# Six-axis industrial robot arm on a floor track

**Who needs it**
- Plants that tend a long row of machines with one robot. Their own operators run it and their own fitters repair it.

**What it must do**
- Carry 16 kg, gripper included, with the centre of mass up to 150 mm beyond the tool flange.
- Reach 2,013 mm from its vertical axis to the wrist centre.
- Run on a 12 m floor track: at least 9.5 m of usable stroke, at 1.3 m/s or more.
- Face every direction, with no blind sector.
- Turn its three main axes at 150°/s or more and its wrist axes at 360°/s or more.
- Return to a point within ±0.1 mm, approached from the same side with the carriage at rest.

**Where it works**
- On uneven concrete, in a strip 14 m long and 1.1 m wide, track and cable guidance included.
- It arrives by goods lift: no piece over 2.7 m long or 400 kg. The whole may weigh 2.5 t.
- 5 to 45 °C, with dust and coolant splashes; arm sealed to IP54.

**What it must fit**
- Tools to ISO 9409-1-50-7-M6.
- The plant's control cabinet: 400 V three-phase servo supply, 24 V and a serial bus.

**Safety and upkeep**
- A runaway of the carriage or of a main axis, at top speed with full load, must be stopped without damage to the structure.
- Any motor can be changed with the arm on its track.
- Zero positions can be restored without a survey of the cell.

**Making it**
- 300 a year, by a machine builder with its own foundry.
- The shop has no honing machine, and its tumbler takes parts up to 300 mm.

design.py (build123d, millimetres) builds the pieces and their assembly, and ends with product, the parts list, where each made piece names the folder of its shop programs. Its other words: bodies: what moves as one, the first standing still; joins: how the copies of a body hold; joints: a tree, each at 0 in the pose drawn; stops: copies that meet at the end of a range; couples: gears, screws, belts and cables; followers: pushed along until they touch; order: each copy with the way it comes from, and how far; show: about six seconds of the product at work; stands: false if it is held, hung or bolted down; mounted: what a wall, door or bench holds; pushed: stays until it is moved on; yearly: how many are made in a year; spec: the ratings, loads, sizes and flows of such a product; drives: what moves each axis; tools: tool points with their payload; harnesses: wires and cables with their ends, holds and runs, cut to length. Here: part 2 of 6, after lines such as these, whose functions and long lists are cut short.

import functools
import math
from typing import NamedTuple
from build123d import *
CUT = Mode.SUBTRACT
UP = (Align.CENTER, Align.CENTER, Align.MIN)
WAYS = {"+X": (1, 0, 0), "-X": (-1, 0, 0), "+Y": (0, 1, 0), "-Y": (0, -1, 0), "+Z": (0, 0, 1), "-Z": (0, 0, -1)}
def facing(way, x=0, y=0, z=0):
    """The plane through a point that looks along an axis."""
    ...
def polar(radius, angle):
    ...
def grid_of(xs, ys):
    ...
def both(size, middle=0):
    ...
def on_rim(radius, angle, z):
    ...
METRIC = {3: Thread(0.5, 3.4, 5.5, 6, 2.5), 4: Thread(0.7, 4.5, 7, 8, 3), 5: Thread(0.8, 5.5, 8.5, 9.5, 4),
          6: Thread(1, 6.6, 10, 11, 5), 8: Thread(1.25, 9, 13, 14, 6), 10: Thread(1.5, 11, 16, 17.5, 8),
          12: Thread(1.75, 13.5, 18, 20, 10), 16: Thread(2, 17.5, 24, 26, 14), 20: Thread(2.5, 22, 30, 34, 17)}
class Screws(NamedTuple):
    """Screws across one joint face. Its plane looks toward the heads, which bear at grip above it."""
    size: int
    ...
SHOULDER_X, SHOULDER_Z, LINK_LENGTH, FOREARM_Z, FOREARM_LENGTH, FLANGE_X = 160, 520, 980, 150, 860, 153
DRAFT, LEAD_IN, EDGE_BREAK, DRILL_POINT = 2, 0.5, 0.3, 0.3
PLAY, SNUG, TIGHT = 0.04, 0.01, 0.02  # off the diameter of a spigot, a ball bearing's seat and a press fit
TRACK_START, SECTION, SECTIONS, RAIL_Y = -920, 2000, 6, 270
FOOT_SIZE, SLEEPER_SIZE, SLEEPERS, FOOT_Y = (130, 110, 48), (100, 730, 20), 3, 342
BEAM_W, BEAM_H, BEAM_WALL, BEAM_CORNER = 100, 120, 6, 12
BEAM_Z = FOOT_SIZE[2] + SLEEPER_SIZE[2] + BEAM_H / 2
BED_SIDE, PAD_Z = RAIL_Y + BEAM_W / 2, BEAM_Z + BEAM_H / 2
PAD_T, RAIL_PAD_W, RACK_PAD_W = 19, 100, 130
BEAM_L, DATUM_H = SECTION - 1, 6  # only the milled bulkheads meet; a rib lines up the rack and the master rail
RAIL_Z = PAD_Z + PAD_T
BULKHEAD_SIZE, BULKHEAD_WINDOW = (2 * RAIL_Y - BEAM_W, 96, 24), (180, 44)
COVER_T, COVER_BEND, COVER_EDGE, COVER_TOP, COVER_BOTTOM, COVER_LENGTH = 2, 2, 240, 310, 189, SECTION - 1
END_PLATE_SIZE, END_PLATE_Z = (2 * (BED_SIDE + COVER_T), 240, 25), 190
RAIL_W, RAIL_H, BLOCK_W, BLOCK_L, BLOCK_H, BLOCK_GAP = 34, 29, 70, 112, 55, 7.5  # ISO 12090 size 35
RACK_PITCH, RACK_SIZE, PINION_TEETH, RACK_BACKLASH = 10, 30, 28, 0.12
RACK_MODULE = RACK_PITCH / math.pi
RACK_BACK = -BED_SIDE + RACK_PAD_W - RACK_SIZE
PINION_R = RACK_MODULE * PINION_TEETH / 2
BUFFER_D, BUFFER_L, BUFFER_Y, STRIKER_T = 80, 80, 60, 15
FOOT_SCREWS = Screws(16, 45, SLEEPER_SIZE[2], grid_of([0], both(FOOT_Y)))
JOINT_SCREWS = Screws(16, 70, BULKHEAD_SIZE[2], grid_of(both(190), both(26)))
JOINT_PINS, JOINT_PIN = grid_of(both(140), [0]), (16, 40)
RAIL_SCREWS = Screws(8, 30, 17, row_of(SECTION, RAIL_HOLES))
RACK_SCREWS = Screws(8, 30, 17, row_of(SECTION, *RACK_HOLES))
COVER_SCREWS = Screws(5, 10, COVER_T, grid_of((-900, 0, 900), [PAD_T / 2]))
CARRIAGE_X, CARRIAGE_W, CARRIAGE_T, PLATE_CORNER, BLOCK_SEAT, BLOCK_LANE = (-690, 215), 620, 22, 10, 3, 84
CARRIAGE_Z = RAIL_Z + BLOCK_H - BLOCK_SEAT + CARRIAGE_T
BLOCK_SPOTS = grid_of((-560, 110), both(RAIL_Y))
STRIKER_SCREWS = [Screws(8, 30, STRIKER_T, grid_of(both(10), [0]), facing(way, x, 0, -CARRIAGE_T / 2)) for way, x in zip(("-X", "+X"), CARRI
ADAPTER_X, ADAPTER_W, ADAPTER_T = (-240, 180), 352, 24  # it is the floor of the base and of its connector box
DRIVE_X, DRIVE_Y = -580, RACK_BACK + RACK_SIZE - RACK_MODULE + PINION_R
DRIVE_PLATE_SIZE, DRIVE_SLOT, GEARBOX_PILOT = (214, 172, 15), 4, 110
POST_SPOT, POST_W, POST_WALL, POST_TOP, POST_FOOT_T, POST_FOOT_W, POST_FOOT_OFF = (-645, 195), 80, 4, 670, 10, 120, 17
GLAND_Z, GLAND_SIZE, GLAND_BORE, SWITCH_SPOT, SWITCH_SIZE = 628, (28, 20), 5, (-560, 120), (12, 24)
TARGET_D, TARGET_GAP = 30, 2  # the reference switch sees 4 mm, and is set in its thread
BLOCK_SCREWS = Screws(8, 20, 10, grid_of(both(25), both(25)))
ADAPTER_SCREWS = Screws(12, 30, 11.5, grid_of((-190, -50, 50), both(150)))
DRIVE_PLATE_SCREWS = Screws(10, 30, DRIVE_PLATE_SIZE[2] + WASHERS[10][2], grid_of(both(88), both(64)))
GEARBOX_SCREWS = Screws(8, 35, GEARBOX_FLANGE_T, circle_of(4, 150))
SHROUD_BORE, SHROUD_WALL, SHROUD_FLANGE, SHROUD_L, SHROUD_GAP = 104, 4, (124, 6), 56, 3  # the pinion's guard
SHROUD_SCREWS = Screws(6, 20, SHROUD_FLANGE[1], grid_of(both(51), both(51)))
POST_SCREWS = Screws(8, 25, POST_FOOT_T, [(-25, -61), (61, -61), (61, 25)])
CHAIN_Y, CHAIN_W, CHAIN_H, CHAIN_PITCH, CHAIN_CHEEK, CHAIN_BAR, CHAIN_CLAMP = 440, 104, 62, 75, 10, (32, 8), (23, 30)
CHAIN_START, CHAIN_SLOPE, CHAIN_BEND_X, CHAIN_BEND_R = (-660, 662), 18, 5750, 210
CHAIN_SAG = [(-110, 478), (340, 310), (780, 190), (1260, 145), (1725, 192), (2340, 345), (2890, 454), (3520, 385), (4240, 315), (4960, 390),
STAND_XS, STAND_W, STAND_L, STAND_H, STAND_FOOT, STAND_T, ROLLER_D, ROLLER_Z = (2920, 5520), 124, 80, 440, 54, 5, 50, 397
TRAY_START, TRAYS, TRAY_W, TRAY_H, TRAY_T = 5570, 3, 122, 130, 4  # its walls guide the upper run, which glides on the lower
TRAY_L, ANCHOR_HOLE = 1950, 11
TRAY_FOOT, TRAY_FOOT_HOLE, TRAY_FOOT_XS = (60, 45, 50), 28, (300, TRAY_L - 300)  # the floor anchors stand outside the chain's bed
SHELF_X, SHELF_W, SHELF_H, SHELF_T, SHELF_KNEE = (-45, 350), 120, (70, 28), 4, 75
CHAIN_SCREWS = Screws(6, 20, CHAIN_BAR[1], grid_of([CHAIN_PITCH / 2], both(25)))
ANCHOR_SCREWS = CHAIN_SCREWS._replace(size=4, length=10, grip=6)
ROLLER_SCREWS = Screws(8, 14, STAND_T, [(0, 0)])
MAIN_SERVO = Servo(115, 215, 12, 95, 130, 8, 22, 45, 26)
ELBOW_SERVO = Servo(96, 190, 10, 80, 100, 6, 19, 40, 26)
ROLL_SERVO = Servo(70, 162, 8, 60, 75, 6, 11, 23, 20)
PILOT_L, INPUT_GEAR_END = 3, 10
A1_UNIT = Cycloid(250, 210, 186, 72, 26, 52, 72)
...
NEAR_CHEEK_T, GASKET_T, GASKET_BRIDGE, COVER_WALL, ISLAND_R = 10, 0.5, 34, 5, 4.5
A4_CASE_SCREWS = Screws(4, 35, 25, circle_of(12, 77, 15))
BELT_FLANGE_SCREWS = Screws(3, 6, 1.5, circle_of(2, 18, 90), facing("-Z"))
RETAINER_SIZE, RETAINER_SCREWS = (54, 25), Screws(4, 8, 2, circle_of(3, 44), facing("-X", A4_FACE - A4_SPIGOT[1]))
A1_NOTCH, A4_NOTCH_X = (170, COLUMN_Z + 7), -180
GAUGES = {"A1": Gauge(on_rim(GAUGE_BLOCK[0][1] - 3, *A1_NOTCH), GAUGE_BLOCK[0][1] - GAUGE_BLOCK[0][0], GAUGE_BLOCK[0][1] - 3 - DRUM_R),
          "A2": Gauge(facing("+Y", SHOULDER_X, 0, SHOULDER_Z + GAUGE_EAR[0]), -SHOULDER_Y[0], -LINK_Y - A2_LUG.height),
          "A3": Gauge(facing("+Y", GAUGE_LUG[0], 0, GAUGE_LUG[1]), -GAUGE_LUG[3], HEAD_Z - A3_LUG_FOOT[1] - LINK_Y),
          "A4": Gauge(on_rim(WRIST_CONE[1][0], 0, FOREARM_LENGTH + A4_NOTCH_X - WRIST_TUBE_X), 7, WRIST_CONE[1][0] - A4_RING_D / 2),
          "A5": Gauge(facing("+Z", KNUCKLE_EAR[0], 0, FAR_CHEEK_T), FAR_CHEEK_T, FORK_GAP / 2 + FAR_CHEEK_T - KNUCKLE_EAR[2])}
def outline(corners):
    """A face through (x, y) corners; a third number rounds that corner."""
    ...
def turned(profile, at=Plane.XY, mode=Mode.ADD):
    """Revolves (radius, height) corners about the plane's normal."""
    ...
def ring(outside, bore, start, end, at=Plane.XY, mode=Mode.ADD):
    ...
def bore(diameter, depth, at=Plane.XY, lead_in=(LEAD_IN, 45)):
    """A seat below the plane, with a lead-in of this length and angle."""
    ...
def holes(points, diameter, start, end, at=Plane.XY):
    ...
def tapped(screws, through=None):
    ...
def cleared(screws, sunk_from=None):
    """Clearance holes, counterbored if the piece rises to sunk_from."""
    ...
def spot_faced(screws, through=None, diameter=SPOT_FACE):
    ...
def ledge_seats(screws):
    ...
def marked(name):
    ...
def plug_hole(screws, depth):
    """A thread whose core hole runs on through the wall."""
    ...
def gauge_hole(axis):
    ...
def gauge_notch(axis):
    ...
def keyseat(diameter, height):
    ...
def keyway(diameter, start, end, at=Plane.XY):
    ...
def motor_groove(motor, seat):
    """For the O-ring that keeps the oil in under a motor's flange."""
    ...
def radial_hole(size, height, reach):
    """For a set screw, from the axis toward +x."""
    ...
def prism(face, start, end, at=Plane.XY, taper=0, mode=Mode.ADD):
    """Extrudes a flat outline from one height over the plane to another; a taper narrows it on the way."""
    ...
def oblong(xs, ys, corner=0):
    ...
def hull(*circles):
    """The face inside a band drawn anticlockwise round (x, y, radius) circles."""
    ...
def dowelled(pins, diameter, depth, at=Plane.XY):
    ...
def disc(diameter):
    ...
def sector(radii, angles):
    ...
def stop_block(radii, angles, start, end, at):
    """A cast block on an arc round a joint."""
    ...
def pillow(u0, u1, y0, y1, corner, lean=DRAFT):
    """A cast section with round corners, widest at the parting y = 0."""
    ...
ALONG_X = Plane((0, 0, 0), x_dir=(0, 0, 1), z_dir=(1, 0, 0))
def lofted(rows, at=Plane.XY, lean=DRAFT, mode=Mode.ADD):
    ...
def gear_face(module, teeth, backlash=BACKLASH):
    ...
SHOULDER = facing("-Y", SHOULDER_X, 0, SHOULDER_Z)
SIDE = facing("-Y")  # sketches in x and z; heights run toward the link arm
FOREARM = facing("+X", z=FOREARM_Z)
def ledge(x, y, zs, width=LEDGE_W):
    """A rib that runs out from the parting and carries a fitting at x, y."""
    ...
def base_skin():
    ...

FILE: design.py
@functools.cache
def column_skin():
    near, far = SHOULDER_Y
    with BuildPart() as skin:
        turned(DISC)
        lofted(LEG)
        fillet(skin.edges(Select.NEW), LEG_BLEND)
        lofted(PEDESTAL)
        turned([(0, -near), (SHOULDER_R - 2, -near, 4), (SHOULDER_R, 0), (SHOULDER_R - 8, -far, 16), (0, -far)], SHOULDER)
        stop_block(A2_STOP_R, A2_STOP_ARC, 0, -A2_STOP_Y, SHOULDER)
        stop_block(A2_RIB_R, A2_RIB_ARC, 0, -A2_RIB_Y, SHOULDER)
        prism(hull((0, *GAUGE_EAR), (0, SHOULDER_R - 18, 18)), 0, -near, SHOULDER, DRAFT)
        length, height, proud = RIM_BOSS_SIZE
        prism(oblong(both(height / 2), both(length / 2), 7), -proud, proud, RIM_BOSS, taper=30)
        for y in COLUMN_WEB_Y:
            with BuildPart() as web:
                prism(hull(*COLUMN_WEB), 0, -y, SIDE, taper=DRAFT)
                fillet(web.edges().filter_by_position(Axis.Y, *both(0.1, y)), 10)
        for x, y in COLUMN_HOLDER_SCREWS.points:
            ledge(x, y, (LEDGE_Z - 36, LEDGE_Z + 8))
        ledge(*GUARD_LEDGE)
        prism(oblong((-150, -90), (-100, GUARD_NOTCH[1] + 2)), GUARD_Z[1], A1_MOTOR_Z, mode=CUT)
    return skin.part


def link_plan(inset=0):
    """Two round ends, joined by a hollow arc on each side."""
    root, head = WAIST_ARC + ROOT_R, WAIST_ARC + HEAD_R
    x = (root ** 2 - head ** 2 + LINK_LENGTH ** 2) / (2 * LINK_LENGTH)
    centre, elbow = Vector(x, math.sqrt(root ** 2 - x ** 2)), Vector(LINK_LENGTH, 0)
    upper = [elbow + (centre - elbow) * ((HEAD_R - inset) / head), centre - (0, WAIST_ARC + inset), centre * ((ROOT_R - inset) / root)]
    lower = [Vector(p.X, -p.Y) for p in upper[::-1]]
    arcs = [upper, (upper[2], (inset - ROOT_R, 0), lower[0]), lower, (lower[2], elbow + (HEAD_R - inset, 0), upper[0])]
    return Face(Wire([Edge.make_three_point_arc(*arc) for arc in arcs]))


def link_pads():
    """The two joint faces: diameter and plane."""
    return [(2 * (radius - 12), lug.plane) for radius, lug in ((ROOT_R, A2_LUG), (HEAD_R, A3_LUG))]


def stop_lug(lug, radii):
    prism(outline([(x, side * lug.half_width(x, -4), 3) for side in (-1, 1) for x in radii[::-side]]), -4, lug.height, lug.plane, DRAFT)


@functools.cache
def link_skin():
    with BuildPart() as skin:
        prism(link_plan(), LINK_MID, 100, taper=LINK_LEAN)
        prism(link_plan(), LINK_MID, 0, taper=DRAFT)
        prism(outline(LINK_SIDE), *both(2 * ROOT_R), SIDE, mode=Mode.INTERSECT)
        rim = [e for e in skin.edges() if min((e @ t).Z for t in (0, 0.5, 1)) > LINK_MID + 1 and not (e.geom_type == GeomType.LINE and abs((e % 0).Y) > 0.99)]
        fillet(rim, LINK_EDGE)
        for diameter, face in link_pads():
            prism(disc(diameter), -4, 0, face, taper=10)
        stop_lug(A2_LUG, A2_LUG.radii)
        with BuildPart():
            stop_lug(A3_LUG, A3_LUG_FOOT[0])
            prism(oblong((A3_LUG.radii[1] - 1, 2 * HEAD_R), both(HEAD_R)), A3_LUG.height, A3_LUG_FOOT[1], A3_LUG.plane, DRAFT, CUT)
    return skin.part


@functools.cache
def arm_skin():
    near, far = ELBOW_Y
    cheek = hull((0, 0, ELBOW_R), (*ELBOW_WEB[1], 4), (*ELBOW_WEB[0], 4))
    lug_x, lug_z, lug_r, lug_y = GAUGE_LUG
    with BuildPart() as skin:
        prism(cheek, 0, -near - 2, SIDE, taper=1.5)
        prism(outline([(ELBOW_R, near), (160, near), (160, -40)]), -ELBOW_R, FOREARM_Z, mode=CUT)
        loft([SIDE * cheek, SIDE.offset(-far) * hull((0, 0, ELBOW_R - 17), (115, 112, 4), (-40, 112, 4))])
        lofted(ARM_ROWS, ALONG_X, lean=ARM_LEAN)
        turned([(0, 214), (FLANGE_R - 4, 214), (FLANGE_R, 222, 8), (FLANGE_R, ARM_FRONT), (0, ARM_FRONT)], FOREARM)
        for x, top, radius in ARM_BOSSES:
            turned([(0, 190), (radius + 2, 190), (radius, top, 2), (0, top)], facing("+Z", x))
        prism(hull((lug_x, lug_z, lug_r), (lug_x, lug_z + 33, lug_r + 8)), 0, -lug_y, SIDE, taper=DRAFT)
        turned([(0, -near - 2), (A3_LUG_WAY, -near - 2, 4), (A3_LUG_WAY + 1, -A3_STOP_Y), (0, -A3_STOP_Y)], SIDE, CUT)
        stop_block(A3_STOP_R, A3_STOP_ARC, 0, -A3_STOP_Y, SIDE)
        turned([(0, -4), (A3_UNIT.flange / 2 + 2, -4), (A3_UNIT.flange / 2 + 1, 0), (0, 0)], A3_CASE_SCREWS.plane)
        for screws in (ARM_HOLDER_SCREWS, CLIP_SCREWS):
            for x, y in screws.points:
                ledge(x, -y, (screws.plane.origin.Z - 5, 125), width=36)
    return skin.part


@functools.cache
def wrist_skin():
    with BuildPart() as skin:
        turned(WRIST_CONE, facing("+X"))
        prism(pillow(*both(NECK_H / 2), *both(NECK_W / 2 - 1), NECK_CORNER), A4_FACE + 10, 0, ALONG_X)
        turned([(0, -NECK_W / 2), (KNUCKLE_R - 1, -NECK_W / 2), (KNUCKLE_R, 0), (KNUCKLE_R - 1, NECK_W / 2), (0, NECK_W / 2)], SIDE)
        x, radius, height = KNUCKLE_EAR
        prism(hull((x, 0, radius), (KNUCKLE_R - 16, 0, 14)), 0, -height, SIDE, DRAFT)
    return skin.part


def cheek_face(inset=0):
    end, half = CHEEK_END
    return hull((0, 0, CHEEK_R - inset), *[(end - CHEEK_CORNER, side * (half - CHEEK_CORNER), CHEEK_CORNER - inset) for side in (-1, 1)])


# ---- Track
def box_tube(width, height, wall, corner, start, end, at):
    prism(oblong(both(width / 2), both(height / 2), corner), start, end, at)
    prism(oblong(both(width / 2 - wall), both(height / 2 - wall), corner - wall), start, end, at, mode=CUT)


def angle_face(across, up, thickness, radius):
    """A bent angle with its outer corner at the origin and legs of these signed lengths."""
    x, y = math.copysign(thickness, across), math.copysign(thickness, up)
    return outline([(0, 0, radius + thickness), (across, 0), (across, y), (x, y, radius), (x, up), (0, up)])


def make_beam():
    with BuildPart() as beam:
        box_tube(BEAM_W, BEAM_H, BEAM_WALL, BEAM_CORNER, *both(BEAM_L / 2), facing("+X"))
    return beam.part


PAD_TOP, PAD_EDGE = facing("+Z", z=PAD_T), facing("-Y", y=-BEAM_W / 2)
RACK_SEAT = facing("+Z", 0, RACK_BACK + RAIL_Y, PAD_T)
DATUM_Y = (RAIL_W / 2, RACK_BACK + RAIL_Y)


def make_rail_pad(width=RAIL_PAD_W):
    with BuildPart() as pad:
        prism(oblong(both(BEAM_L / 2), (-BEAM_W / 2, width - BEAM_W / 2)), 0, PAD_T)
        tapped(RAIL_SCREWS.on(PAD_TOP), through=PAD_T)
        tapped(COVER_SCREWS.on(PAD_EDGE))
    return pad.part


def make_rack_pad():
    with BuildPart() as pad:
        add(make_rail_pad(RACK_PAD_W))
        prism(oblong(both(BEAM_L / 2), DATUM_Y), 0, DATUM_H, PAD_TOP)
        tapped(RACK_SCREWS.on(RACK_SEAT), through=PAD_T)
    return pad.part


BED_EARTH, EARTHED_SLEEPER = EARTH_SCREWS.on(facing("+Z", -34, FOOT_Y + 6, SLEEPER_SIZE[2])), 9


def make_sleeper():
    with BuildPart() as sleeper:
        Box(*SLEEPER_SIZE, align=UP)
        cleared(FOOT_SCREWS)
        tapped(BED_EARTH)
    return sleeper.part


def make_bulkhead():
    with BuildPart() as bulkhead:
        with BuildSketch():
            Rectangle(*BULKHEAD_SIZE[:2])
            SlotOverall(*BULKHEAD_WINDOW, mode=CUT)
        extrude(amount=BULKHEAD_SIZE[2])
        cleared(JOINT_SCREWS)
        holes(JOINT_PINS, JOINT_PIN[0], 0, BULKHEAD_SIZE[2])
    return bulkhead.part


END_PLATE_SCREWS = JOINT_SCREWS._replace(grip=END_PLATE_SIZE[2])
BUFFER_STUDS = Screws(12, 18, 0, grid_of(both(BUFFER_Y), [CARRIAGE_Z - CARRIAGE_T / 2 - BEAM_Z]), facing("+Z", z=END_PLATE_SIZE[2]))


def make_end_plate():
    with BuildPart() as plate:
        with BuildSketch(), Locations((0, END_PLATE_Z - BEAM_Z)):
            RectangleRounded(*END_PLATE_SIZE[:2], 8)
        extrude(amount=END_PLATE_SIZE[2])
        cleared(END_PLATE_SCREWS)
        tapped(BUFFER_STUDS, through=END_PLATE_SIZE[2])
    return plate.part


def make_striker_plate():
    """It covers the whole faces of two buffers, and bears on the carriage's edge."""
    with BuildPart() as plate:
        with BuildSketch():
            RectangleRounded(2 * BUFFER_Y + BUFFER_D, BUFFER_D, PLATE_CORNER)
        extrude(amount=STRIKER_T)
        cleared(STRIKER_SCREWS[0].on(Plane.XY))
    return plate.part


def make_track_cover():
    with BuildPart() as cover:
        section = angle_face(BED_SIDE + COVER_T - COVER_EDGE, COVER_BOTTOM - COVER_TOP, COVER_T, COVER_BEND)
        prism(section, *both(COVER_LENGTH / 2), facing("+X"))
        cleared(COVER_SCREWS.on(facing("-Y", 0, COVER_T, PAD_Z - COVER_TOP)))
    return cover.part


POST_FOOT = facing("+Z", *POST_SPOT)
DRIVE_SPOT = facing("+Z", DRIVE_X, DRIVE_Y)
SHROUD_SEAT = facing("-Z", DRIVE_X, DRIVE_Y, -CARRIAGE_T)
SWITCH_THREAD = Screws(12, 45, 0, [SWITCH_SPOT], fine=1)
CARRIAGE_HOLDER_SCREWS = Screws(8, 16, 5, [(-520, 40)])
TARGET_Z = FOOT_SIZE[2] + SLEEPER_SIZE[2]
TARGET_L = CARRIAGE_Z - SWITCH_THREAD.length - TARGET_GAP - TARGET_Z


def make_reference_target():
    with BuildPart() as target:
        Cylinder(TARGET_D / 2, TARGET_L, align=UP)
    return target.part


def make_carriage_plate():
    with BuildPart() as plate:
        prism(oblong(CARRIAGE_X, both(CARRIAGE_W / 2), PLATE_CORNER), -CARRIAGE_T, 0)
        holes([(DRIVE_X, DRIVE_Y)], GEARBOX_PILOT, -CARRIAGE_T, 0)
        holes([(0, 0)], WEEP_D, -CARRIAGE_T, 0)
        for x, y in BLOCK_SPOTS:
            seat = facing("+Z", x, y, BLOCK_SEAT - CARRIAGE_T)
            prism(oblong(both(SECTION), both(BLOCK_LANE / 2)), -BLOCK_SEAT, 0, seat, mode=CUT)
            cleared(BLOCK_SCREWS.on(seat), sunk_from=CARRIAGE_T)
        for screws in carriage_threads():
            tapped(screws, through=CARRIAGE_T)
        for screws in STRIKER_SCREWS:
            tapped(screws)
    return plate.part


def carriage_threads():
    return [ADAPTER_SCREWS, DRIVE_PLATE_SCREWS.on(DRIVE_SPOT), SHROUD_SCREWS.on(DRIVE_SPOT), POST_SCREWS.on(POST_FOOT),
            EARTH_SCREWS.on(facing("+Z", *CARRIAGE_EARTH)), SWITCH_THREAD, CARRIAGE_HOLDER_SCREWS]


def make_adapter_plate():
    with BuildPart() as plate:
        prism(oblong(ADAPTER_X, both(ADAPTER_W / 2), 2 * PLATE_CORNER), 0, ADAPTER_T)
        cleared(ADAPTER_SCREWS, sunk_from=ADAPTER_T)
        tapped(BASE_SCREWS.on(facing("+Z", z=ADAPTER_T)), through=ADAPTER_T)
        holes(BASE_PINS, PIN_SHANK, 0, ADAPTER_T)
        holes([(0, 0)], WEEP_D, 0, ADAPTER_T)
    return plate.part


def drive_plate_face():
    """Its slots set the pinion's mesh."""
    with BuildSketch(mode=Mode.PRIVATE) as blank:
        RectangleRounded(*DRIVE_PLATE_SIZE[:2], 8)
        with Locations(*DRIVE_PLATE_SCREWS.points):
            SlotCenterToCenter(DRIVE_SLOT, METRIC[DRIVE_PLATE_SCREWS.size].clearance, rotation=90, mode=CUT)
    return blank.face()


def make_drive_plate():
    with BuildPart() as plate:
        prism(drive_plate_face(), 0, DRIVE_PLATE_SIZE[2])
        top = facing("+Z", z=DRIVE_PLATE_SIZE[2])
        bore(GEARBOX_PILOT, DRIVE_PLATE_SIZE[2], top)
        tapped(GEARBOX_SCREWS.on(top), through=DRIVE_PLATE_SIZE[2])
    return plate.part


RACK_WINDOW = (PINION_R - RACK_MODULE - SHROUD_GAP, CARRIAGE_Z - CARRIAGE_T - RAIL_Z - RACK_SIZE - SHROUD_GAP)


def shroud_flange():
    return oblong(*[both(SHROUD_FLANGE[0] / 2)] * 2, PLATE_CORNER)


def make_pinion_guard():
    """A cup under the carriage, open only where the rack passes."""
    with BuildPart() as guard:
        prism(shroud_flange(), 0, SHROUD_FLANGE[1])
        ring(SHROUD_BORE + 2 * SHROUD_WALL, 0, 0, SHROUD_L)
        holes([(0, 0)], SHROUD_BORE, 0, SHROUD_L - SHROUD_WALL)
        prism(oblong(both(SHROUD_BORE), (RACK_WINDOW[0], SHROUD_BORE)), RACK_WINDOW[1], SHROUD_L, mode=CUT)
        cleared(SHROUD_SCREWS)
    return guard.part


POST_L = POST_TOP - POST_W / 2 - CARRIAGE_Z - POST_FOOT_T
POST_ARM_L = CHAIN_Y - SHELF_W / 2 - POST_SPOT[1]
GLAND_THREAD = Screws(16, 8, 0, [(0, 0)], facing("-Y", 0, -POST_W / 2, GLAND_Z - CARRIAGE_Z - POST_FOOT_T), fine=1.5)
INLET_THREAD = GLAND_THREAD.on(facing("+Y", 0, POST_W / 2, 50))


def mitred_tube(length, gland):
    with BuildPart() as tube:
        box_tube(POST_W, POST_W, POST_WALL, 2 * POST_WALL, 0, length + POST_W, Plane.XY)
        split(bisect_by=Plane((0, 0, length), z_dir=(0, -1, -1)))
        tapped(gland, through=POST_WALL)
    return tube.part


def make_post():
    return mitred_tube(POST_L, GLAND_THREAD)


def make_post_arm():
    return mitred_tube(POST_ARM_L, INLET_THREAD)


def make_post_foot():
    with BuildPart() as foot:
        prism(oblong(both(POST_FOOT_W / 2, POST_FOOT_OFF), both(POST_FOOT_W / 2, -POST_FOOT_OFF), 5), 0, POST_FOOT_T)
        holes([(0, 0)], 20, 0, POST_FOOT_T)  # vent
        cleared(POST_SCREWS)
    return foot.part


def make_chain_shelf():
    (start, end), (deep, shallow) = SHELF_X, SHELF_H
    with BuildPart() as shelf:
        prism(angle_face(SHELF_W, -deep, SHELF_T, SHELF_T + 1), start, end, facing("+X", y=-SHELF_W / 2))
        prism(outline([(SHELF_KNEE, -deep), (end, -deep), (end, -shallow)]), 0, SHELF_W, SIDE, mode=CUT)
        cleared(CHAIN_SCREWS.on(facing("-Z")))
    return shelf.part


def make_stand_leg():
    with BuildPart() as leg:
        prism(angle_face(STAND_FOOT, STAND_H, STAND_T, STAND_T + 1), *both(STAND_L / 2), facing("+X"))
        cleared(ROLLER_SCREWS.on(facing("-Y", 0, STAND_T, ROLLER_Z)))
        holes(grid_of(both(22), [34]), ANCHOR_HOLE, 0, STAND_T)
    return leg.part


@functools.cache
def chain_pins():
    """The chain's pins in x and z, from the carriage to the tray."""
    first = [Vector(CHAIN_START) + polar(k * CHAIN_PITCH, -CHAIN_SLOPE) for k in range(7)]
    low = TRAY_T + CHAIN_H / 2
    top, bottom = Vector(CHAIN_BEND_X, low + 2 * CHAIN_BEND_R), Vector(CHAIN_BEND_X, low)
    runs = [Edge.make_spline([first[-1], *map(Vector, CHAIN_SAG), top], [Vector(polar(1, -CHAIN_SLOPE)), Vector(1, 0)]),
            Edge.make_three_point_arc(top, (CHAIN_BEND_X + CHAIN_BEND_R, low + CHAIN_BEND_R), bottom),
            Edge.make_line(bottom, (TRAY_START, low))]
    pins = first
    for run in runs:
        steps = round(run.length / 2)
        for spot in run.positions([k / steps for k in range(steps)]):
            if (spot - pins[-1]).length >= CHAIN_PITCH:
                pins.append(spot)
    return pins


def tray_anchor():
    return facing("+Z", round(chain_pins()[-1].X) - TRAY_START, 0, TRAY_T)


def tray_threads():
    x, y, _ = ANCHOR_SCREWS.on(tray_anchor()).places()[0].position
    return ANCHOR_SCREWS._replace(points=[(x, y), (TRAY_L - x, y)], plane=facing("+Z", z=TRAY_T))


def make_chain_tray():
    """Two of these angles make a length of the trough."""
    with BuildPart() as tray:
        prism(angle_face(TRAY_W / 2, TRAY_H, TRAY_T, TRAY_T + 1), 0, TRAY_L, facing("+X", y=-TRAY_W / 2))
        tapped(tray_threads(), through=TRAY_T)
    return tray.part


def make_tray_foot():
    length, reach, height = TRAY_FOOT
    with BuildPart() as foot:
        prism(angle_face(reach, height, TRAY_T, TRAY_T + 1), *both(length / 2), facing("+X"))
        holes([(0, TRAY_FOOT_HOLE)], ANCHOR_HOLE, 0, TRAY_T)
    return foot.part


# ---- Base and column
def box_mouth():
    return oblong(*[both(size / 2 - BOX_RIM) for size in LID_SIZE], 10)


@functools.cache
def base_room():
    under = DECK_Z - DECK_T
    with BuildPart() as room:
        turned([(0, -30), (DRUM_R - BASE_WALL, -30), (DRUM_TOP_R - BASE_WALL - 2, under, 16),
                (TUBE_BORE / 2 + DECK_FLARE + 2, under, 12), (TUBE_BORE / 2, under + DECK_FLARE), (0, under + DECK_FLARE)])
        with BuildPart():
            prism(oblong((BOX_X + BOX_RIM, -60), both(BOX_W / 2 - BOX_WALL), 8), -30, BOX_Z[1] - BOX_WALL, taper=1)
            ring(2 * DRUM_TOP_R, 0, under - 10, DRUM_H, mode=CUT)
        prism(box_mouth(), -2 * BOX_RIM, 30, LID_SCREWS.plane)
        prism(oblong(PARTITION_X, both(DRUM_R)), -30, DECK_Z, mode=CUT)
        ring(PARTITION_HOLE, 0, *both(BASE_WALL), ENTRY_SCREWS.plane)
    return room.part


DRAIN, DRAIN_L = facing("+Z", *polar(DRAIN_R, DRAIN_ANGLE), DECK_Z), DRUM_TOP_R - DRAIN_R + 2

def make_base():
    with BuildPart() as base:
        add(base_skin())
        add(base_room(), mode=CUT)
        holes([(0, 0)], A1_UNIT.output, DECK_Z, DRUM_H)
        bore(TUBE_FLANGE, TUBE_FLANGE_T, facing("+Z", z=DECK_Z))
        holes([(0, 0)], TUBE_BORE + 4, 0, DECK_Z)
        cleared(A1_OUT_SCREWS, sunk_from=DECK_T + 1)
        cleared(BASE_SCREWS, sunk_from=SOLE_T + 1)
        for x, y in BASE_PINS:
            bore(BASE_PIN[0], BASE_PIN[1] + 1, facing("-Z", x, y), ((PIN_MOUTH - BASE_PIN[0]) / 2, 45))
        holes(BASE_EYES.points, EYE_SEAT, 0, 3, BASE_EYES.plane)
        tapped(BASE_EYES, through=BASE_SCREWS.grip)
        tapped(LID_SCREWS)
        spot_faced(BOX_SCREWS, through=BOX_WALL, diameter=BOX_SCREW_SEAT)
        tapped(ENTRY_SCREWS, through=PARTITION_X[1] - PARTITION_X[0])
        prism(oblong((GAUGE_BLOCK[2][0] - A1_NOTCH[1], 20), both(20)), 0, 5, GAUGES["A1"].seat, mode=CUT)
        gauge_hole("A1")
        prism(sector(both(DRAG_W / 2, DRAG_R), both(DRAG_END)), *DRAG_Z, mode=CUT)
        holes(DRAG_SCREWS.points, DRAG_W, *DRAG_Z)
        tapped(DRAG_SCREWS)
        holes([(0, 0)], DRAIN_SEAT[0], -DRAIN_SEAT[1], 0, DRAIN)
        holes([(0, 0)], DRAIN_D, -DECK_T / 2, 0, DRAIN)
        plug_hole(DRAIN_PLUG, DRAIN_L)
        turned([(0, 0), (DRAIN_PLUG.core / 2, 0), (0, -DRILL_POINT * DRAIN_PLUG.core)], DRAIN_PLUG.plane.offset(-DRAIN_L), CUT)
    return base.part


def dog_face():
    return sector(both((DRAG_W - DOG_PLAY) / 2, DRAG_R), both(DOG_ANGLE))


def make_stop_dog():
    with BuildPart() as dog:
        prism(dog_face(), 0, DOG_H)
    return dog.part


def drag_pad_face():
    with BuildSketch(mode=Mode.PRIVATE) as blank:
        add(sector(both((DRAG_W - DOG_PLAY) / 2, DRAG_R), (-DRAG_PAD_ANGLE, 0)))
        with Locations(*DRAG_PAD_SCREW.points):
            Circle((DRAG_W - DOG_PLAY) / 2)
    return blank.face()


def make_a1_stop_pad():
    """It fills an end of the dog's groove, which guides it; crushed, it swells into the room above."""
    with BuildPart() as pad:
        prism(drag_pad_face(), 0, DRAG_PAD_H)
        cleared(DRAG_PAD_SCREW)
    return pad.part


def make_lid_gasket():
    with BuildPart() as gasket:
        with BuildSketch():
            RectangleRounded(*LID_SIZE, LID_CORNER)
            add(box_mouth(), mode=CUT)
        extrude(amount=LID_GASKET_T)
        cleared(LID_SCREWS.on(Plane.XY))
    return gasket.part


BOARD_SEAT = Plane((*BOARD_SPOT, LID_T - STANDOFF_L), (1, 0, 0), (0, 0, -1))
STANDOFF_SPOTS, STANDOFF_D = [(BOARD_SPOT[0] + x, BOARD_SPOT[1] + y) for x, y in BOARD_HOLES], 4.2
LID_FACE = facing("+Z", z=LID_T)
LID_EARTH = EARTH_SCREWS._replace(points=[EARTH_SPOT], plane=LID_FACE)


def make_connector_lid():
    with BuildPart() as lid:
        with BuildSketch():
            RectangleRounded(*LID_SIZE, LID_CORNER)
            with Locations(POWER_SPOT):
                RectangleRounded(*POWER_WINDOW, 3, mode=CUT)
        extrude(amount=LID_T)
        tapped(DATA_THREAD, through=LID_T)
        tapped(LID_EARTH, through=LID_T)
        holes(STANDOFF_SPOTS, STANDOFF_D, 0, LID_T)
        tapped(POWER_SCREWS.on(LID_FACE), through=LID_T)
        cleared(LID_SCREWS.on(Plane.XY))
    return lid.part


def make_resolver_board():
    with BuildPart() as board:
        Box(*BOARD_SIZE, align=UP)
        holes(BOARD_HOLES, 3.2, 0, BOARD_SIZE[2])
    return board.part


def stepped(steps, inside=False, edge=LEAD_IN):
    """The profile of (diameter, from, to) steps, with a chamfer on each edge that stands out."""
    way, corners = (-1 if inside else 1), []
    for k, (diameter, start, end) in enumerate(steps):
        r = diameter / 2
        proud = [diameter and (not 0 <= n < len(steps) or way * (diameter - steps[n][0]) > 4 * edge) for n in (k - 1, k + 1)]
        corners += [(r - way * edge, start), (r, start + edge)] if proud[0] else [(r, start)]
        corners += [(r, end - edge), (r - way * edge, end)] if proud[1] else [(r, end)]
    return corners


class Turning(NamedTuple):
    """A lathe part as its outer and inner steps: diameter, from, to."""
    outside: list
    inside: list = []

    def profile(self, edge=EDGE_BREAK):
        bore = stepped(self.inside, inside=True, edge=edge) or [(0, self.outside[0][1]), (0, self.outside[-1][2])]
        return stepped(self.outside, edge=edge) + bore[::-1]


TUBE_L = TUBE_TOP - DECK_Z
TUBE_GROOVE_D = A1_UNIT.bore - 2 * TUBE_GROOVE[0]
CABLE_TUBE = Turning([(TUBE_FLANGE - PLAY, -TUBE_FLANGE_T, 0), (A1_UNIT.bore - PLAY, 0, TUBE_COLLAR), (DECK_BORE, TUBE_COLLAR, TUBE_L)],
                     [(TUBE_BORE, -TUBE_FLANGE_T, TUBE_L)])
TUBE_CONES = [[(tip / 2, TUBE_L), (wall / 2, TUBE_L - TUBE_NOSE[2])] for tip, wall in zip(TUBE_NOSE, (DECK_BORE, TUBE_BORE))]


def make_cable_tube():
    with BuildPart() as tube:
        turned(CABLE_TUBE.profile())
        for tip, foot in TUBE_CONES:
            turned([tip, foot, (foot[0], TUBE_L)], mode=CUT)
        ring(TUBE_FLANGE, TUBE_GROOVE_D, *both(TUBE_GROOVE[1] / 2, TUBE_COLLAR / 2), mode=CUT)
    return tube.part


@functools.cache
def column_room():
    with BuildPart() as room:
        lofted(LEG_ROOM)
        prism(oblong((0, 70), (WINDOW_Z[0] + 8, 450), 12), -WINDOW_Y - 6, -50, SIDE)
        ring(2 * (BOWL_R + 22), 0, *both(DRUM_R), SHOULDER, CUT)
        for arc in DISC_GROOVE[1]:
            prism(sector(DISC_GROOVE[0], arc), COLUMN_Z - 30, COLUMN_Z + DISC_GROOVE[2])
        turned([(0, COLUMN_Z - 30), (CHAMBER_R, COLUMN_Z - 30), (CHAMBER_R, CHAMBER_TOP, 4), (WELL_R, CHAMBER_TOP), (WELL_R, WINDOW_Z[0]),
                (-WINDOW_Y - 2, WINDOW_Z[0] + 20), (0, WINDOW_Z[0] + 20)])
        prism(oblong(WINDOW_X, WINDOW_Z, 24), -WINDOW_Y, -140, SIDE)
        turned(PINION_ROOM, facing("+Z", A1_MOTOR_X))
        ring(SPOT_FACE, 0, 0, 2, WELL_SCREWS.plane.shift_origin((0, WINDOW_Y + 1, WELL_SCREWS.points[0][1])), CUT)
    return room.part


A2_BOWL = [(0, 0), (BOWL_R - 11, 0), (BOWL_R - 10, -2), (BOWL_R, -2, 5), (BOWL_R + 6, 110), (0, 110)]
A2_SEAT_DEPTH, DRAG_PIN_SEAT = A2_UNIT.length - A2_UNIT.seat + 3, facing("-Z", -DRAG_R, 0, COLUMN_Z)


def make_column():
    wall = A2_MOTOR_Y - SHOULDER_Y[0] - A2_SEAT_DEPTH
    with BuildPart() as column:
        add(column_skin())
        add(column_room(), mode=CUT)
        turned(A2_BOWL, A2_MOTOR_SCREWS.plane, CUT)
        bore(A1_UNIT.spigot, A1_UNIT.length - A1_UNIT.seat + 1, A1_CASE_SCREWS.plane, RING_LEAD_IN)
        bore(SEALS["A1"][1], SEALS["A1"][2] + 1, facing("-Z", z=CHAMBER_TOP))
        bore(DRAG_PIN_BORE, DRAG_PIN_DEPTH, DRAG_PIN_SEAT)
        bore(MAIN_SERVO.pilot, PILOT_L + 1, A1_MOTOR_SCREWS.plane)
        bore(A2_UNIT.spigot, A2_SEAT_DEPTH, A2_CASE_SCREWS.plane, RING_LEAD_IN)
        bore(MAIN_SERVO.pilot, wall, A2_MOTOR_SCREWS.plane)
        holes([(A1_MOTOR_X, 0)], PINION_BEARING_SEAT, A1_GEAR_Z, A1_MOTOR_Z)
        for screws in (A1_MOTOR_SCREWS, A2_MOTOR_SCREWS):
            motor_groove(MAIN_SERVO, screws.plane)
        tapped(COLUMN_EARTH, through=WINDOW_Y - COLUMN_WEB_Y[0])
        for screws in (A1_CASE_SCREWS, A1_MOTOR_SCREWS, A2_CASE_SCREWS, A2_MOTOR_SCREWS, GUARD_SCREWS, *RIM_THREADS):
            tapped(screws)
        tapped(COLUMN_EYE, through=EYE_WALL)
        tapped(A2_PLUGS, through=wall)
        ledge_seats(COLUMN_HOLDER_SCREWS)
        holes(COLUMN_EYE.points, EYE_SEAT, 0, 10, COLUMN_EYE.plane)
        gauge_notch("A1")
        gauge_hole("A2")
        holes(COLUMN_HOLDER_SCREWS.points, COLUMN_HOLDER_SCREWS.core, COLUMN_Z, LEDGE_Z)
        for plug in A1_PLUGS:
            tapped(plug)
            holes(plug.points, plug.core, CHAMBER_R - DRUM_R - 2, 0, plug.plane)
        cleared(WELL_SCREWS)
    return column.part


PINION_L = A1_MOTOR_Z - PILOT_L - 2 - A1_GEAR_Z
PINION_SEAT = PINION_SCREWS.plane.origin.Z
PINION_JOURNAL = (BEARINGS["6908"][0], PINION_BEARING_Z - A1_GEAR_Z, PINION_BEARING_Z - A1_GEAR_Z + BEARINGS["6908"][2] + 1)
A1_PINION = Turning([(A1_MODULE * (A1_TEETH[0] + 2), -1, A1_GEAR_T + 1), (45, A1_GEAR_T + 1, PINION_JOURNAL[1]), PINION_JOURNAL,
                     (PINION_SHANK, PINION_JOURNAL[2], PINION_L)],
                    [(14, -1, PINION_SEAT - PINION_SCREWS.grip), (9, PINION_SEAT - PINION_SCREWS.grip, PINION_SEAT), (MAIN_SERVO.shaft, PINION_SEAT, PINION_L)])
A1_GEAR = Turning([(A1_MODULE * (A1_TEETH[1] + 2), 0, A1_GEAR_T)], [(A1_UNIT.bore + 4, 0, A1_GEAR_SCREWS.grip), (110, A1_GEAR_SCREWS.grip, A1_GEAR_T)])
KEYWAY_L = 32


def make_a1_pinion():
    with BuildPart() as pinion:
        turned(A1_PINION.profile())
        prism(gear_face(A1_MODULE, A1_TEETH[0]), -2, PINION_L, mode=Mode.INTERSECT)
        keyway(MAIN_SERVO.shaft, PINION_L - KEYWAY_L, PINION_L)
    return pinion.part


def make_a1_gear():
    with BuildPart() as gear:
        prism(gear_face(A1_MODULE, A1_TEETH[1]), 0, A1_GEAR_T)
        turned([(0, 0), *stepped(A1_GEAR.inside, inside=True, edge=EDGE_BREAK), (0, A1_GEAR_T)], mode=CUT)
        cleared(A1_GEAR_SCREWS.on(Plane.XY))
    return gear.part


GUARD_MOUTH = (-196, 390)  # the side flange is cut away ahead of and below this corner


def make_cable_guard():
    (rear, front), (near, far), (low, top), bend = GUARD_X, GUARD_Y, GUARD_Z, 2 * GUARD_T
    roof = top + GUARD_T
    with BuildPart() as guard:
        prism(outline([(rear + bend, near + bend), (front, near + bend), (front, GUARD_NOTCH[1]), (*GUARD_NOTCH, 10),
                       (GUARD_NOTCH[0], far), (rear + bend, far)]), top, roof)
        prism(angle_face(2 * bend, low - roof, GUARD_T, GUARD_T), -far, -near - bend - GUARD_T, facing("-Y", rear, 0, roof))
        prism(angle_face(2 * bend, low - roof, GUARD_T, GUARD_T), rear + bend + GUARD_T, front, facing("+X", 0, near, roof))
        prism(oblong((GUARD_MOUTH[0], 0), (0, GUARD_MOUTH[1]), 12), -near - bend, -near, SIDE, mode=CUT)
        cleared(GUARD_SCREWS)
    return guard.part


# ---- Link arm
@functools.cache
def link_room():
    with BuildPart() as room:
        prism(link_plan(LINK_WALL - 1), 10, 100, taper=LINK_LEAN)
        prism(outline(LINK_ROOM), *both(2 * ROOT_R), SIDE, mode=Mode.INTERSECT)
        for mouth, floor in ((ROOT_MOUTH, ROOT_FLOOR), (HEAD_MOUTH, HEAD_FLOOR)):
            prism(hull(*[(x, 0, radius + 3) for x, radius in mouth]), 110, floor, taper=DRAFT)
        ring(CAP_RELIEF, 0, -1, CAP_T + 1, CAP_SCREWS.plane)
        for x in CORE_HOLES:
            ring(CORE_HOLE_D, 0, -20, 30, facing("+Z", x))
    return room.part


def make_link_arm():
    with BuildPart() as link:
        add(link_skin())
        add(link_room(), mode=CUT)
        for screws, unit in ((A2_OUT_SCREWS, A2_UNIT), (A3_OUT_SCREWS, A3_UNIT)):
            bore(unit.output / 2, SPIGOT_L, facing("-Z", *screws.plane.origin))
        for screws, circle, floor in OUT_CIRCLES:
            ring(circle + OUT_TRENCH, circle - OUT_TRENCH, screws.grip - CLAMP_RING[1], floor, screws.plane, CUT)
            cleared(screws)
        cleared(LINK_FIXTURE)
        spot_faced(LINK_EARTH)
        holes([(0, 0)], CAP_D + 2, 0, 3, CAP_SCREWS.plane)
        for screws in (CAP_SCREWS, *A2_LUG.screws, *A3_LUG.screws):
            tapped(screws)
        for axis in ("A2", "A3"):
            gauge_notch(axis)
        for screws in (ROOT_HOLDER_SCREWS, HEAD_HOLDER_SCREWS):
            cleared(screws)
            holes(screws.points, SPOT_FACE, screws.grip, 30, screws.plane)
    return link.part


def make_a2_stop_buffer():
    diameter, length = A2_LUG.buffer
    with BuildPart() as buffer:
        Cylinder(diameter / 2, length, align=UP)
        cleared(A2_LUG.screw, sunk_from=length)
    return buffer.part


def a3_buffer_face():
    height, _, width = A3_LUG.buffer
    return oblong(both(width / 2), both(height / 2), 1)


def make_a3_stop_buffer():
    with BuildPart() as buffer:
        prism(a3_buffer_face(), 0, A3_LUG.buffer[1])
        cleared(A3_LUG.screw, sunk_from=A3_LUG.buffer[1])
    return buffer.part


def clamp_ring(screws, circle):
    width, thickness = CLAMP_RING
    with BuildPart() as washer:
        ring(circle + width, circle - width, 0, thickness)
        cleared(screws.on(Plane.XY))
    return washer.part


def make_a2_clamp_ring():
    return clamp_ring(A2_OUT_SCREWS, A2_OUT_CIRCLE)


def make_a3_clamp_ring():
    return clamp_ring(A3_OUT_SCREWS, A3_OUT_CIRCLE)


def make_elbow_cap():
    with BuildPart() as cap:
        Cylinder(CAP_D / 2, CAP_T, align=UP)
        cleared(CAP_SCREWS.on(Plane.XY))
    return cap.part


# ---- Arm housing, forearm and drive shafts
@functools.cache
def arm_room():
    with BuildPart() as room:
        for axis in ("A4", "A5"):
            prism(hull((0, 0, BELT_ROOM_R), (*MOTOR_SPOTS[axis], BELT_ROOM_R)), ARM_REAR - 30, ARM_WALL_X[0], FOREARM)
        ring(32, 0, 0, ARM_WALL_X[1] + 10, FOREARM)
        prism(outline(WEB_ROOM), -ELBOW_Y[0] - 22, WEB_WALL - ELBOW_Y[1], SIDE)
        lofted(ARM_ROOM, ALONG_X, lean=ARM_LEAN)
        ring(ARM_MOUTH, 0, ARM_ROOM[-1][0] - 10, ARM_FRONT + 30, FOREARM)
    return room.part


A3_BOWL = [(0, 0), (A3_BOWL_R - 3, 0), (A3_BOWL_R - 2, -2), (A3_BOWL_R + 3, -2), (A3_BOWL_R + 6, 70), (0, 70)]
A3_SEAT_DEPTH, ROOF_DEPTH = A3_UNIT.length - A3_UNIT.seat + 3, 28
PULLEY_POST_X, PULLEY_BEARING_Z = ARM_WALL_X[0] + PULLEY_POST_SEAT[1], both(BEARINGS["6001"][2] / 2, PULLEY_W / 2)
PULLEY_POST_SCREWS = {axis: Screws(6, length, PULLEY_POST_X - BELT_X[axis] - PULLEY_BEARING_Z[0], [(0, 0)],
                                   facing("-X", PULLEY_POST_X, MOTOR_SPOTS[axis][0], FOREARM_Z + MOTOR_SPOTS[axis][1])) for axis, length in (("A4", 40), ("A5", 65))}


def make_arm_housing():
    wall = A3_MOTOR_Y - ELBOW_Y[0] - A3_SEAT_DEPTH
    with BuildPart() as housing:
        add(arm_skin())
        add(arm_room(), mode=CUT)
        turned(A3_BOWL, A3_MOTOR_SCREWS.plane, CUT)
        bore(A3_UNIT.spigot, A3_SEAT_DEPTH, A3_CASE_SCREWS.plane, RING_LEAD_IN)
        bore(ELBOW_SERVO.pilot, wall, A3_MOTOR_SCREWS.plane)
        motor_groove(ELBOW_SERVO, A3_MOTOR_SCREWS.plane)
        bore(EXTENSION_SPIGOT, SPIGOT_L + 1, FOREARM.offset(ARM_FRONT))
        for diameter, depth in (OUTER_SEAT, OUTER_MOUTH):
            holes([(0, 0)], diameter, 0, depth, FOREARM.offset(ARM_WALL_X[0]))
        holes(PLATE_PINS, PLATE_PIN[0], -PLATE_PIN[1] / 2 - 1, 0, PLATE_SCREWS.plane)
        for screws in PULLEY_POST_SCREWS.values():
            holes(screws.points, PULLEY_POST_SEAT[0], 0, PULLEY_POST_SEAT[1], screws.plane)
            tapped(screws)
        for screws in (A3_CASE_SCREWS, A3_MOTOR_SCREWS, PLATE_SCREWS, EXTENSION_SCREWS.on(FOREARM.offset(ARM_FRONT)), *BOSS_THREADS):
            tapped(screws)
        tapped(A3_PLUGS, through=wall)
        for plugs in (KEY_PLUGS, *HUB_PLUGS):
            plug_hole(plugs, ROOF_DEPTH)
        gauge_hole("A3")
        spot_faced(ARM_EARTH, through=WEB_WALL)
        for screws in (ARM_HOLDER_SCREWS, CLIP_SCREWS):
            ledge_seats(screws)
    return housing.part


def make_motor_plate():
    with BuildPart() as plate:
        prism(pillow(*ARM_ROWS[0][1:], lean=ARM_LEAN), MOTOR_X, ARM_REAR, ALONG_X)
        for axis, screws in WRIST_MOTOR_SCREWS.items():
            bore(MOTOR_SEATS[axis], MOTOR_PLATE_T, screws.plane)
            tapped(screws, through=MOTOR_PLATE_T)
        cleared(PLATE_SCREWS, sunk_from=MOTOR_PLATE_T)
        dowelled(PLATE_PINS, PLATE_PIN[0], MOTOR_PLATE_T, PLATE_SCREWS.plane)
    return plate.part


def spigot(diameter, length=SPIGOT_L):
    r = (diameter - PLAY) / 2
    return [(r - LEAD_IN, -length), (r, LEAD_IN - length), (r, 0)]


def make_arm_extension():
    with BuildPart() as extension:
        turned([*spigot(EXTENSION_SPIGOT - 2 * PLAY), *EXTENSION_SKIN, (TUBE_SPIGOT / 2, EXTENSION_L), *EXTENSION_ROOM[::-1]])
        bore(TUBE_SPIGOT, SPIGOT_L, facing("+Z", z=EXTENSION_L))
        cleared(EXTENSION_SCREWS)
        holes(EXTENSION_SCREWS.points, SCALLOP_D, EXTENSION_SCREWS.grip, EXTENSION_L)
        cleared(WRIST_TUBE_SCREWS.on(facing("-Z", z=EXTENSION_L)))
        holes([(0, 0)], BACK_FACE[0], 0, BACK_FACE[1], facing("-Z", z=EXTENSION_L - WRIST_TUBE_SCREWS.grip))
    return extension.part


A4_SEAT_Z = FOREARM_LENGTH + A4_SEAT - WRIST_TUBE_X
WRIST_TUBE_SEATS = [(A4_CASE_D, A4_SEAT_Z, A4_SEAT_Z + 13), (A4_RING_D + 2, A4_SEAT_Z + 13, WRIST_TUBE_L - 7), (SEALS["A4"][1], WRIST_TUBE_L - 7, WRIST_TUBE_L)]


def make_wrist_tube():
    with BuildPart() as tube:
        inside = [*WRIST_TUBE_ROOM, (WRIST_TUBE_ROOM[-1][0], A4_SEAT_Z), (A4_CASE_D / 2, A4_SEAT_Z), *stepped(WRIST_TUBE_SEATS, inside=True)[2:]]
        turned([*spigot(TUBE_SPIGOT - 2 * PLAY), *WRIST_TUBE_SKIN, *inside[::-1]])
        tapped(WRIST_TUBE_SCREWS)
        tapped(A4_CASE_SCREWS.on(facing("+Z", z=A4_SEAT_Z)))
        holes(FLUTES, FLUTE_D, *FLUTE_Z)
        marked("Wrist tube")
        gauge_hole("A4")
    return tube.part


def shaft_blank(outside, inside, length):
    return Turning([(outside, 0, length)], [(inside, 0, length)] * bool(inside))


# At the wrist the two tubes are bonded into their hubs, and a dog screw passes through the wall; the bar has a key.
HUB_XS = {"A4": FOREARM_LENGTH + A4_SEAT + GENERATOR_SCREW, "A5": FOREARM_LENGTH - DRIVE_MITRE.screw_at, "A6": FOREARM_LENGTH - SMALL_MITRE.key_at}
DRIVE_SHAFTS = {axis: shaft_blank(outside, inside, end - start) for axis, (outside, inside, start, end) in SHAFTS.items()}
OUTER_SHAFT_L = SHAFTS["A4"][3] - SHAFTS["A4"][2]
OUTER_SHAFT = DRIVE_SHAFTS["A4"]._replace(inside=[(DRAWN_BORE, 0, OUTER_SHAFT_L - REAMED_L), (SHAFTS["A4"][1], OUTER_SHAFT_L - REAMED_L, OUTER_SHAFT_L)])
HUB_HEIGHTS = {axis: x - SHAFTS[axis][2] for axis, x in HUB_XS.items()}


def make_outer_shaft():
    with BuildPart() as outer:
        turned(OUTER_SHAFT.profile(SHAFT_EDGE))
        radial_hole(DOG_D, HUB_HEIGHTS["A4"], HUB_D)
    return outer.part


# Two circlips locate the middle shaft in the neck's rear bearing. A ball bearing in its bevel gear carries the inner shaft,
# and takes its thrust between a collar and the small gear.
NECK_BEARING_X = FOREARM_LENGTH + A4_FACE - A4_SPIGOT[1]
CIRCLIP_XS = both((BEARINGS["6902"][2] + CIRCLIP[2]) / 2, NECK_BEARING_X + BEARINGS["6902"][2] / 2)
NECK_SEAL_X, NECK_RACE_L = NECK_SHOULDER - BEARINGS["6802"][2] - 1, 12  # the seal runs on a hardened band of the middle shaft
# One spacer sets the lower bevel gear's mounting distance from its bearing, and a second the pulley's.
# They are hardened, as the first is the lip seal's race; retaining compound seals it on the shaft.
SPACER_L = (FORK_GAP / 2 + NEAR_CHEEK_T - SMALL_MITRE.nose[1] - BEARINGS["698"][2]) / 2

SHAFT_COLLAR, SHAFT_SPACER = (shaft_blank(outside, SMALL_MITRE.bore + PLAY, length) for outside, length in (COLLAR_SIZE, (SEALS["Lower shaft"][0], SPACER_L)))


def make_middle_shaft():
    with BuildPart() as middle:
        turned(DRIVE_SHAFTS["A5"].profile(SHAFT_EDGE))
        radial_hole(DOG_D, HUB_HEIGHTS["A5"], HUB_D)
        for x in CIRCLIP_XS:
            ring(*CIRCLIP[:2], *both(CIRCLIP_GROOVE / 2, x - SHAFTS["A5"][2]), mode=CUT)
    return middle.part


def make_shaft_collar():
    with BuildPart() as collar:
        turned(SHAFT_COLLAR.profile())
    return collar.part


def make_shaft_spacer():
    with BuildPart() as spacer:
        turned(SHAFT_SPACER.profile())
    return spacer.part


def make_inner_shaft():
    with BuildPart() as inner:
        turned(DRIVE_SHAFTS["A6"].profile(SHAFT_EDGE))
        keyseat(SMALL_MITRE.bore, HUB_HEIGHTS["A6"])
    return inner.part


WRIST_HUB_SCREW = PULLEY_W + WRIST_HUB[1] / 2
CROSS_KEYS = [WRIST_HUB_SCREW, -WRIST_PULLEY_Y - SMALL_MITRE.key_at]
LOWER_BEARING_Y, CENTRE_HOLE = SMALL_MITRE.nose[1] + SPACER_L, 2.6
LOWER_SHAFT_L = LOWER_BEARING_Y + BEARINGS["698"][2] - WRIST_PULLEY_Y
UPPER_CROSS_SHAFT = shaft_blank(SMALL_MITRE.bore, 0, -WRIST_PULLEY_Y - 9)
LOWER_SHAFT = Turning([(SMALL_MITRE.bore, 0, LOWER_SHAFT_L), (10.5, LOWER_SHAFT_L, LOWER_SHAFT_L + 3)])


def make_upper_cross_shaft():
    with BuildPart() as upper:
        turned(UPPER_CROSS_SHAFT.profile(SHAFT_EDGE))
        for z in CROSS_KEYS:
            keyseat(SMALL_MITRE.bore, z)
    return upper.part


def make_lower_cross_shaft():
    with BuildPart() as lower:
        turned(LOWER_SHAFT.profile())
        turned([(0, 0), (CENTRE_HOLE / 2, 0), (0, polar(CENTRE_HOLE, 60)[1])], mode=CUT)
        for z in CROSS_KEYS:
            keyseat(SMALL_MITRE.bore, z)
    return lower.part


def pulley_d(teeth):
    return round(teeth * BELT_PITCH / math.pi - 2 * PITCH_LINE, 2)


def shaft_pulley(teeth, hub, nose, inside):
    return Turning([(pulley_d(teeth), 0, PULLEY_W), (hub[0], PULLEY_W, PULLEY_W + hub[1]), (nose, PULLEY_W + hub[1], inside[-1][2])], inside)


def motor_pulley(axis):
    """A bearing under the middle of the belt takes its pull; the motor's shaft carries torque alone."""
    length, floor = BELT_X[axis] + PULLEY_W - SHANK_X, PULLEY_BEARING_Z[1]
    return shaft_pulley(REAR_TEETH, (HUB_D, 2), SHANK_D, [(SEATS["6001"][0], 0, floor), (24, floor, floor + 1), (16, floor + 1, length - SHANK_BORE_L),
                                                          (ROLL_SERVO.shaft, length - SHANK_BORE_L, length)])


OUTER_PULLEY = shaft_pulley(REAR_TEETH, (HUB_D, HUB_L), 28.5, [(SEATS["6802"][0], 0, 6), (SHAFTS["A4"][0], 6, OUTER_BEARING_X - BELT_X["A4"])])
MIDDLE_PULLEY = shaft_pulley(REAR_TEETH, (HUB_D, HUB_L), 17.8, [(SHAFTS["A5"][0], 0, BELT_X["A4"] - BELT_X["A5"])])
WRIST_PULLEY = shaft_pulley(WRIST_TEETH, WRIST_HUB, 11.4, [(SMALL_MITRE.bore, 0, -WRIST_PULLEY_Y - FORK_GAP / 2 - NEAR_CHEEK_T)])
LONG_PULLEY, SHORT_PULLEY = motor_pulley("A4"), motor_pulley("A5")


def groove_side(teeth):
    """One side of the groove on +x: the centre of its root, the ends of its flank, the centre of its tip, and where that meets the rim."""
    rim, along, across = pulley_d(teeth) / 2, Vector(polar(1, GAP_FLARE)), Vector(polar(1, GAP_FLARE + 90))
    root = Vector(rim - GAP_DEPTH + GAP_R, 0)
    start = root + across * (GAP_R + GAP_TIP)
    tip = start + along * (math.sqrt((rim - GAP_TIP) ** 2 - start.dot(across) ** 2) - start.dot(along))
    return root, root + across * GAP_R, tip - across * GAP_TIP, tip, tip.normalized() * rim


def toothed(blank, teeth):
    root, low, high, _, edge = groove_side(teeth)
    with BuildSketch(mode=Mode.PRIVATE) as groove:
        with BuildLine():
            RadiusArc(root - (GAP_R, 0), low, GAP_R)
            Line(low, high)
            RadiusArc(high, edge, -GAP_TIP)
            Polyline(edge, edge + (1, 0), (edge.X + 1, 0))
            mirror(about=Plane.XZ)
        make_face()
    turned(blank.profile())
    extrude([groove.face().rotate(Axis.Z, 360 * k / teeth) for k in range(teeth)], PULLEY_W, dir=WAYS["+Z"], mode=CUT)


def clamp_pulley(blank, flat, angle):
    """A slit and a relief cut free half of the hub, and a screw draws it onto the tube."""
    (x, y), = CLAMP_SCREWS.points
    with BuildPart() as wheel:
        toothed(blank, REAR_TEETH)
        prism(oblong((0, HUB_D), both(CLAMP_SLIT / 2)), CLAMP_RELIEF[0], HUB_D, mode=CUT)
        prism(oblong(both(HUB_D), (0, HUB_D)), *CLAMP_RELIEF, mode=CUT)
        cleared(CLAMP_SCREWS, sunk_from=HUB_D)
        prism(oblong((x, HUB_D), both(METRIC[CLAMP_SCREWS.size].sink / 2, y)), CLAMP_SCREWS.grip, HUB_D, CLAMP_SCREWS.plane, mode=CUT)
        tapped(CLAMP_SCREWS, through=HUB_D / 2)
        prism(oblong((flat, HUB_D), both(HUB_D)), CLAMP_RELIEF[0], HUB_D, Plane.XY.rotated((0, 0, angle)), mode=CUT)
    return wheel.part


def keyed_pulley(blank, teeth, screw, screw_at):
    with BuildPart() as wheel:
        toothed(blank, teeth)
        keyway(*blank.inside[-1])
        radial_hole(screw, screw_at, HUB_D)
    return wheel.part


def make_outer_pulley():
    return clamp_pulley(OUTER_PULLEY, *BALANCE_FLATS["A4"])


def make_middle_pulley():
    return clamp_pulley(MIDDLE_PULLEY, *BALANCE_FLATS["A5"])


def make_long_pulley():
    return keyed_pulley(LONG_PULLEY, REAR_TEETH, 4, LONG_PULLEY.outside[-1][2] - SHANK_SCREW)


def make_short_pulley():
    return keyed_pulley(SHORT_PULLEY, REAR_TEETH, 4, SHORT_PULLEY.outside[-1][2] - SHANK_SCREW)


def pulley_post(axis):
    """Its hole is wide, so that it shifts under its screw."""
    screws, (journal, _, width) = PULLEY_POST_SCREWS[axis], BEARINGS["6001"]
    shoulder = screws.grip - width
    return Turning([(PULLEY_POST_D, 0, shoulder - 4), (16, shoulder - 4, shoulder), (journal, shoulder, screws.grip)],
                   [(screws.size + 2 * MOTOR_SHIFT, 0, screws.grip)])


def make_a4_pulley_post():
    with BuildPart() as post:
        turned(pulley_post("A4").profile())
    return post.part


def make_a5_pulley_post():
    with BuildPart() as post:
        turned(pulley_post("A5").profile())
    return post.part


@functools.cache
def make_wrist_pulley():
    with BuildPart() as wheel:
        add(keyed_pulley(WRIST_PULLEY, WRIST_TEETH, SMALL_MITRE.screw, WRIST_HUB_SCREW))
        tapped(BELT_FLANGE_SCREWS)
    return wheel.part


def make_belt_flange():
    with BuildPart() as flange:
        ring(WRIST_HUB[0], SMALL_MITRE.bore + 1, 0, BELT_FLANGE_SCREWS.grip)
        cleared(BELT_FLANGE_SCREWS.on(Plane.XY))
    return flange.part


def belt_dip(radius, span, dip):
    """How far from the line of centres two tangents meet that dip by this angle."""
    return (radius - span / 2 * math.sin(math.radians(dip))) / math.cos(math.radians(dip))


IDLER_BORE, IDLER_D, IDLER_W = BEARINGS["6001"]
IDLER_SPOT = (WRIST_SPAN / 2, belt_dip((pulley_d(WRIST_TEETH) + IDLER_D) / 2 + BELT_BACK, WRIST_SPAN, IDLER_DIP))
IDLER_Z = -WRIST_PULLEY_Y - (PULLEY_W + IDLER_W + FORK_GAP) / 2 - NEAR_CHEEK_T
IDLER_POST = Turning([(16, 0, IDLER_Z), (IDLER_BORE, IDLER_Z, IDLER_Z + IDLER_W)])
IDLER_SCREWS = Screws(6, 25, IDLER_Z + IDLER_W, [(IDLER_THROW, 0)], facing("+Z", *IDLER_SPOT, NEAR_CHEEK_T))
TOMMY_HOLE, TOMMY_D, TOMMY_DEPTH = on_rim(IDLER_POST.outside[0][0] / 2, 180, IDLER_Z / 2), 3, 4


def make_idler_post():
    """It is turned round its screw, with a pin in the side hole, until the belt is taut."""
    with BuildPart() as post:
        turned(IDLER_POST.profile())
        cleared(IDLER_SCREWS.on(Plane.XY))
        holes([(0, 0)], TOMMY_D, -TOMMY_DEPTH, 0, TOMMY_HOLE)
    return post.part


# ---- Wrist
NECK_END = RETAINER_SCREWS.plane
NECK_SEATS = [facing(way, sum(NECK_FLAT) / 2, 0, z) for way, z in zip(("-Z", "+Z"), both(NECK_FLAT_Z))]
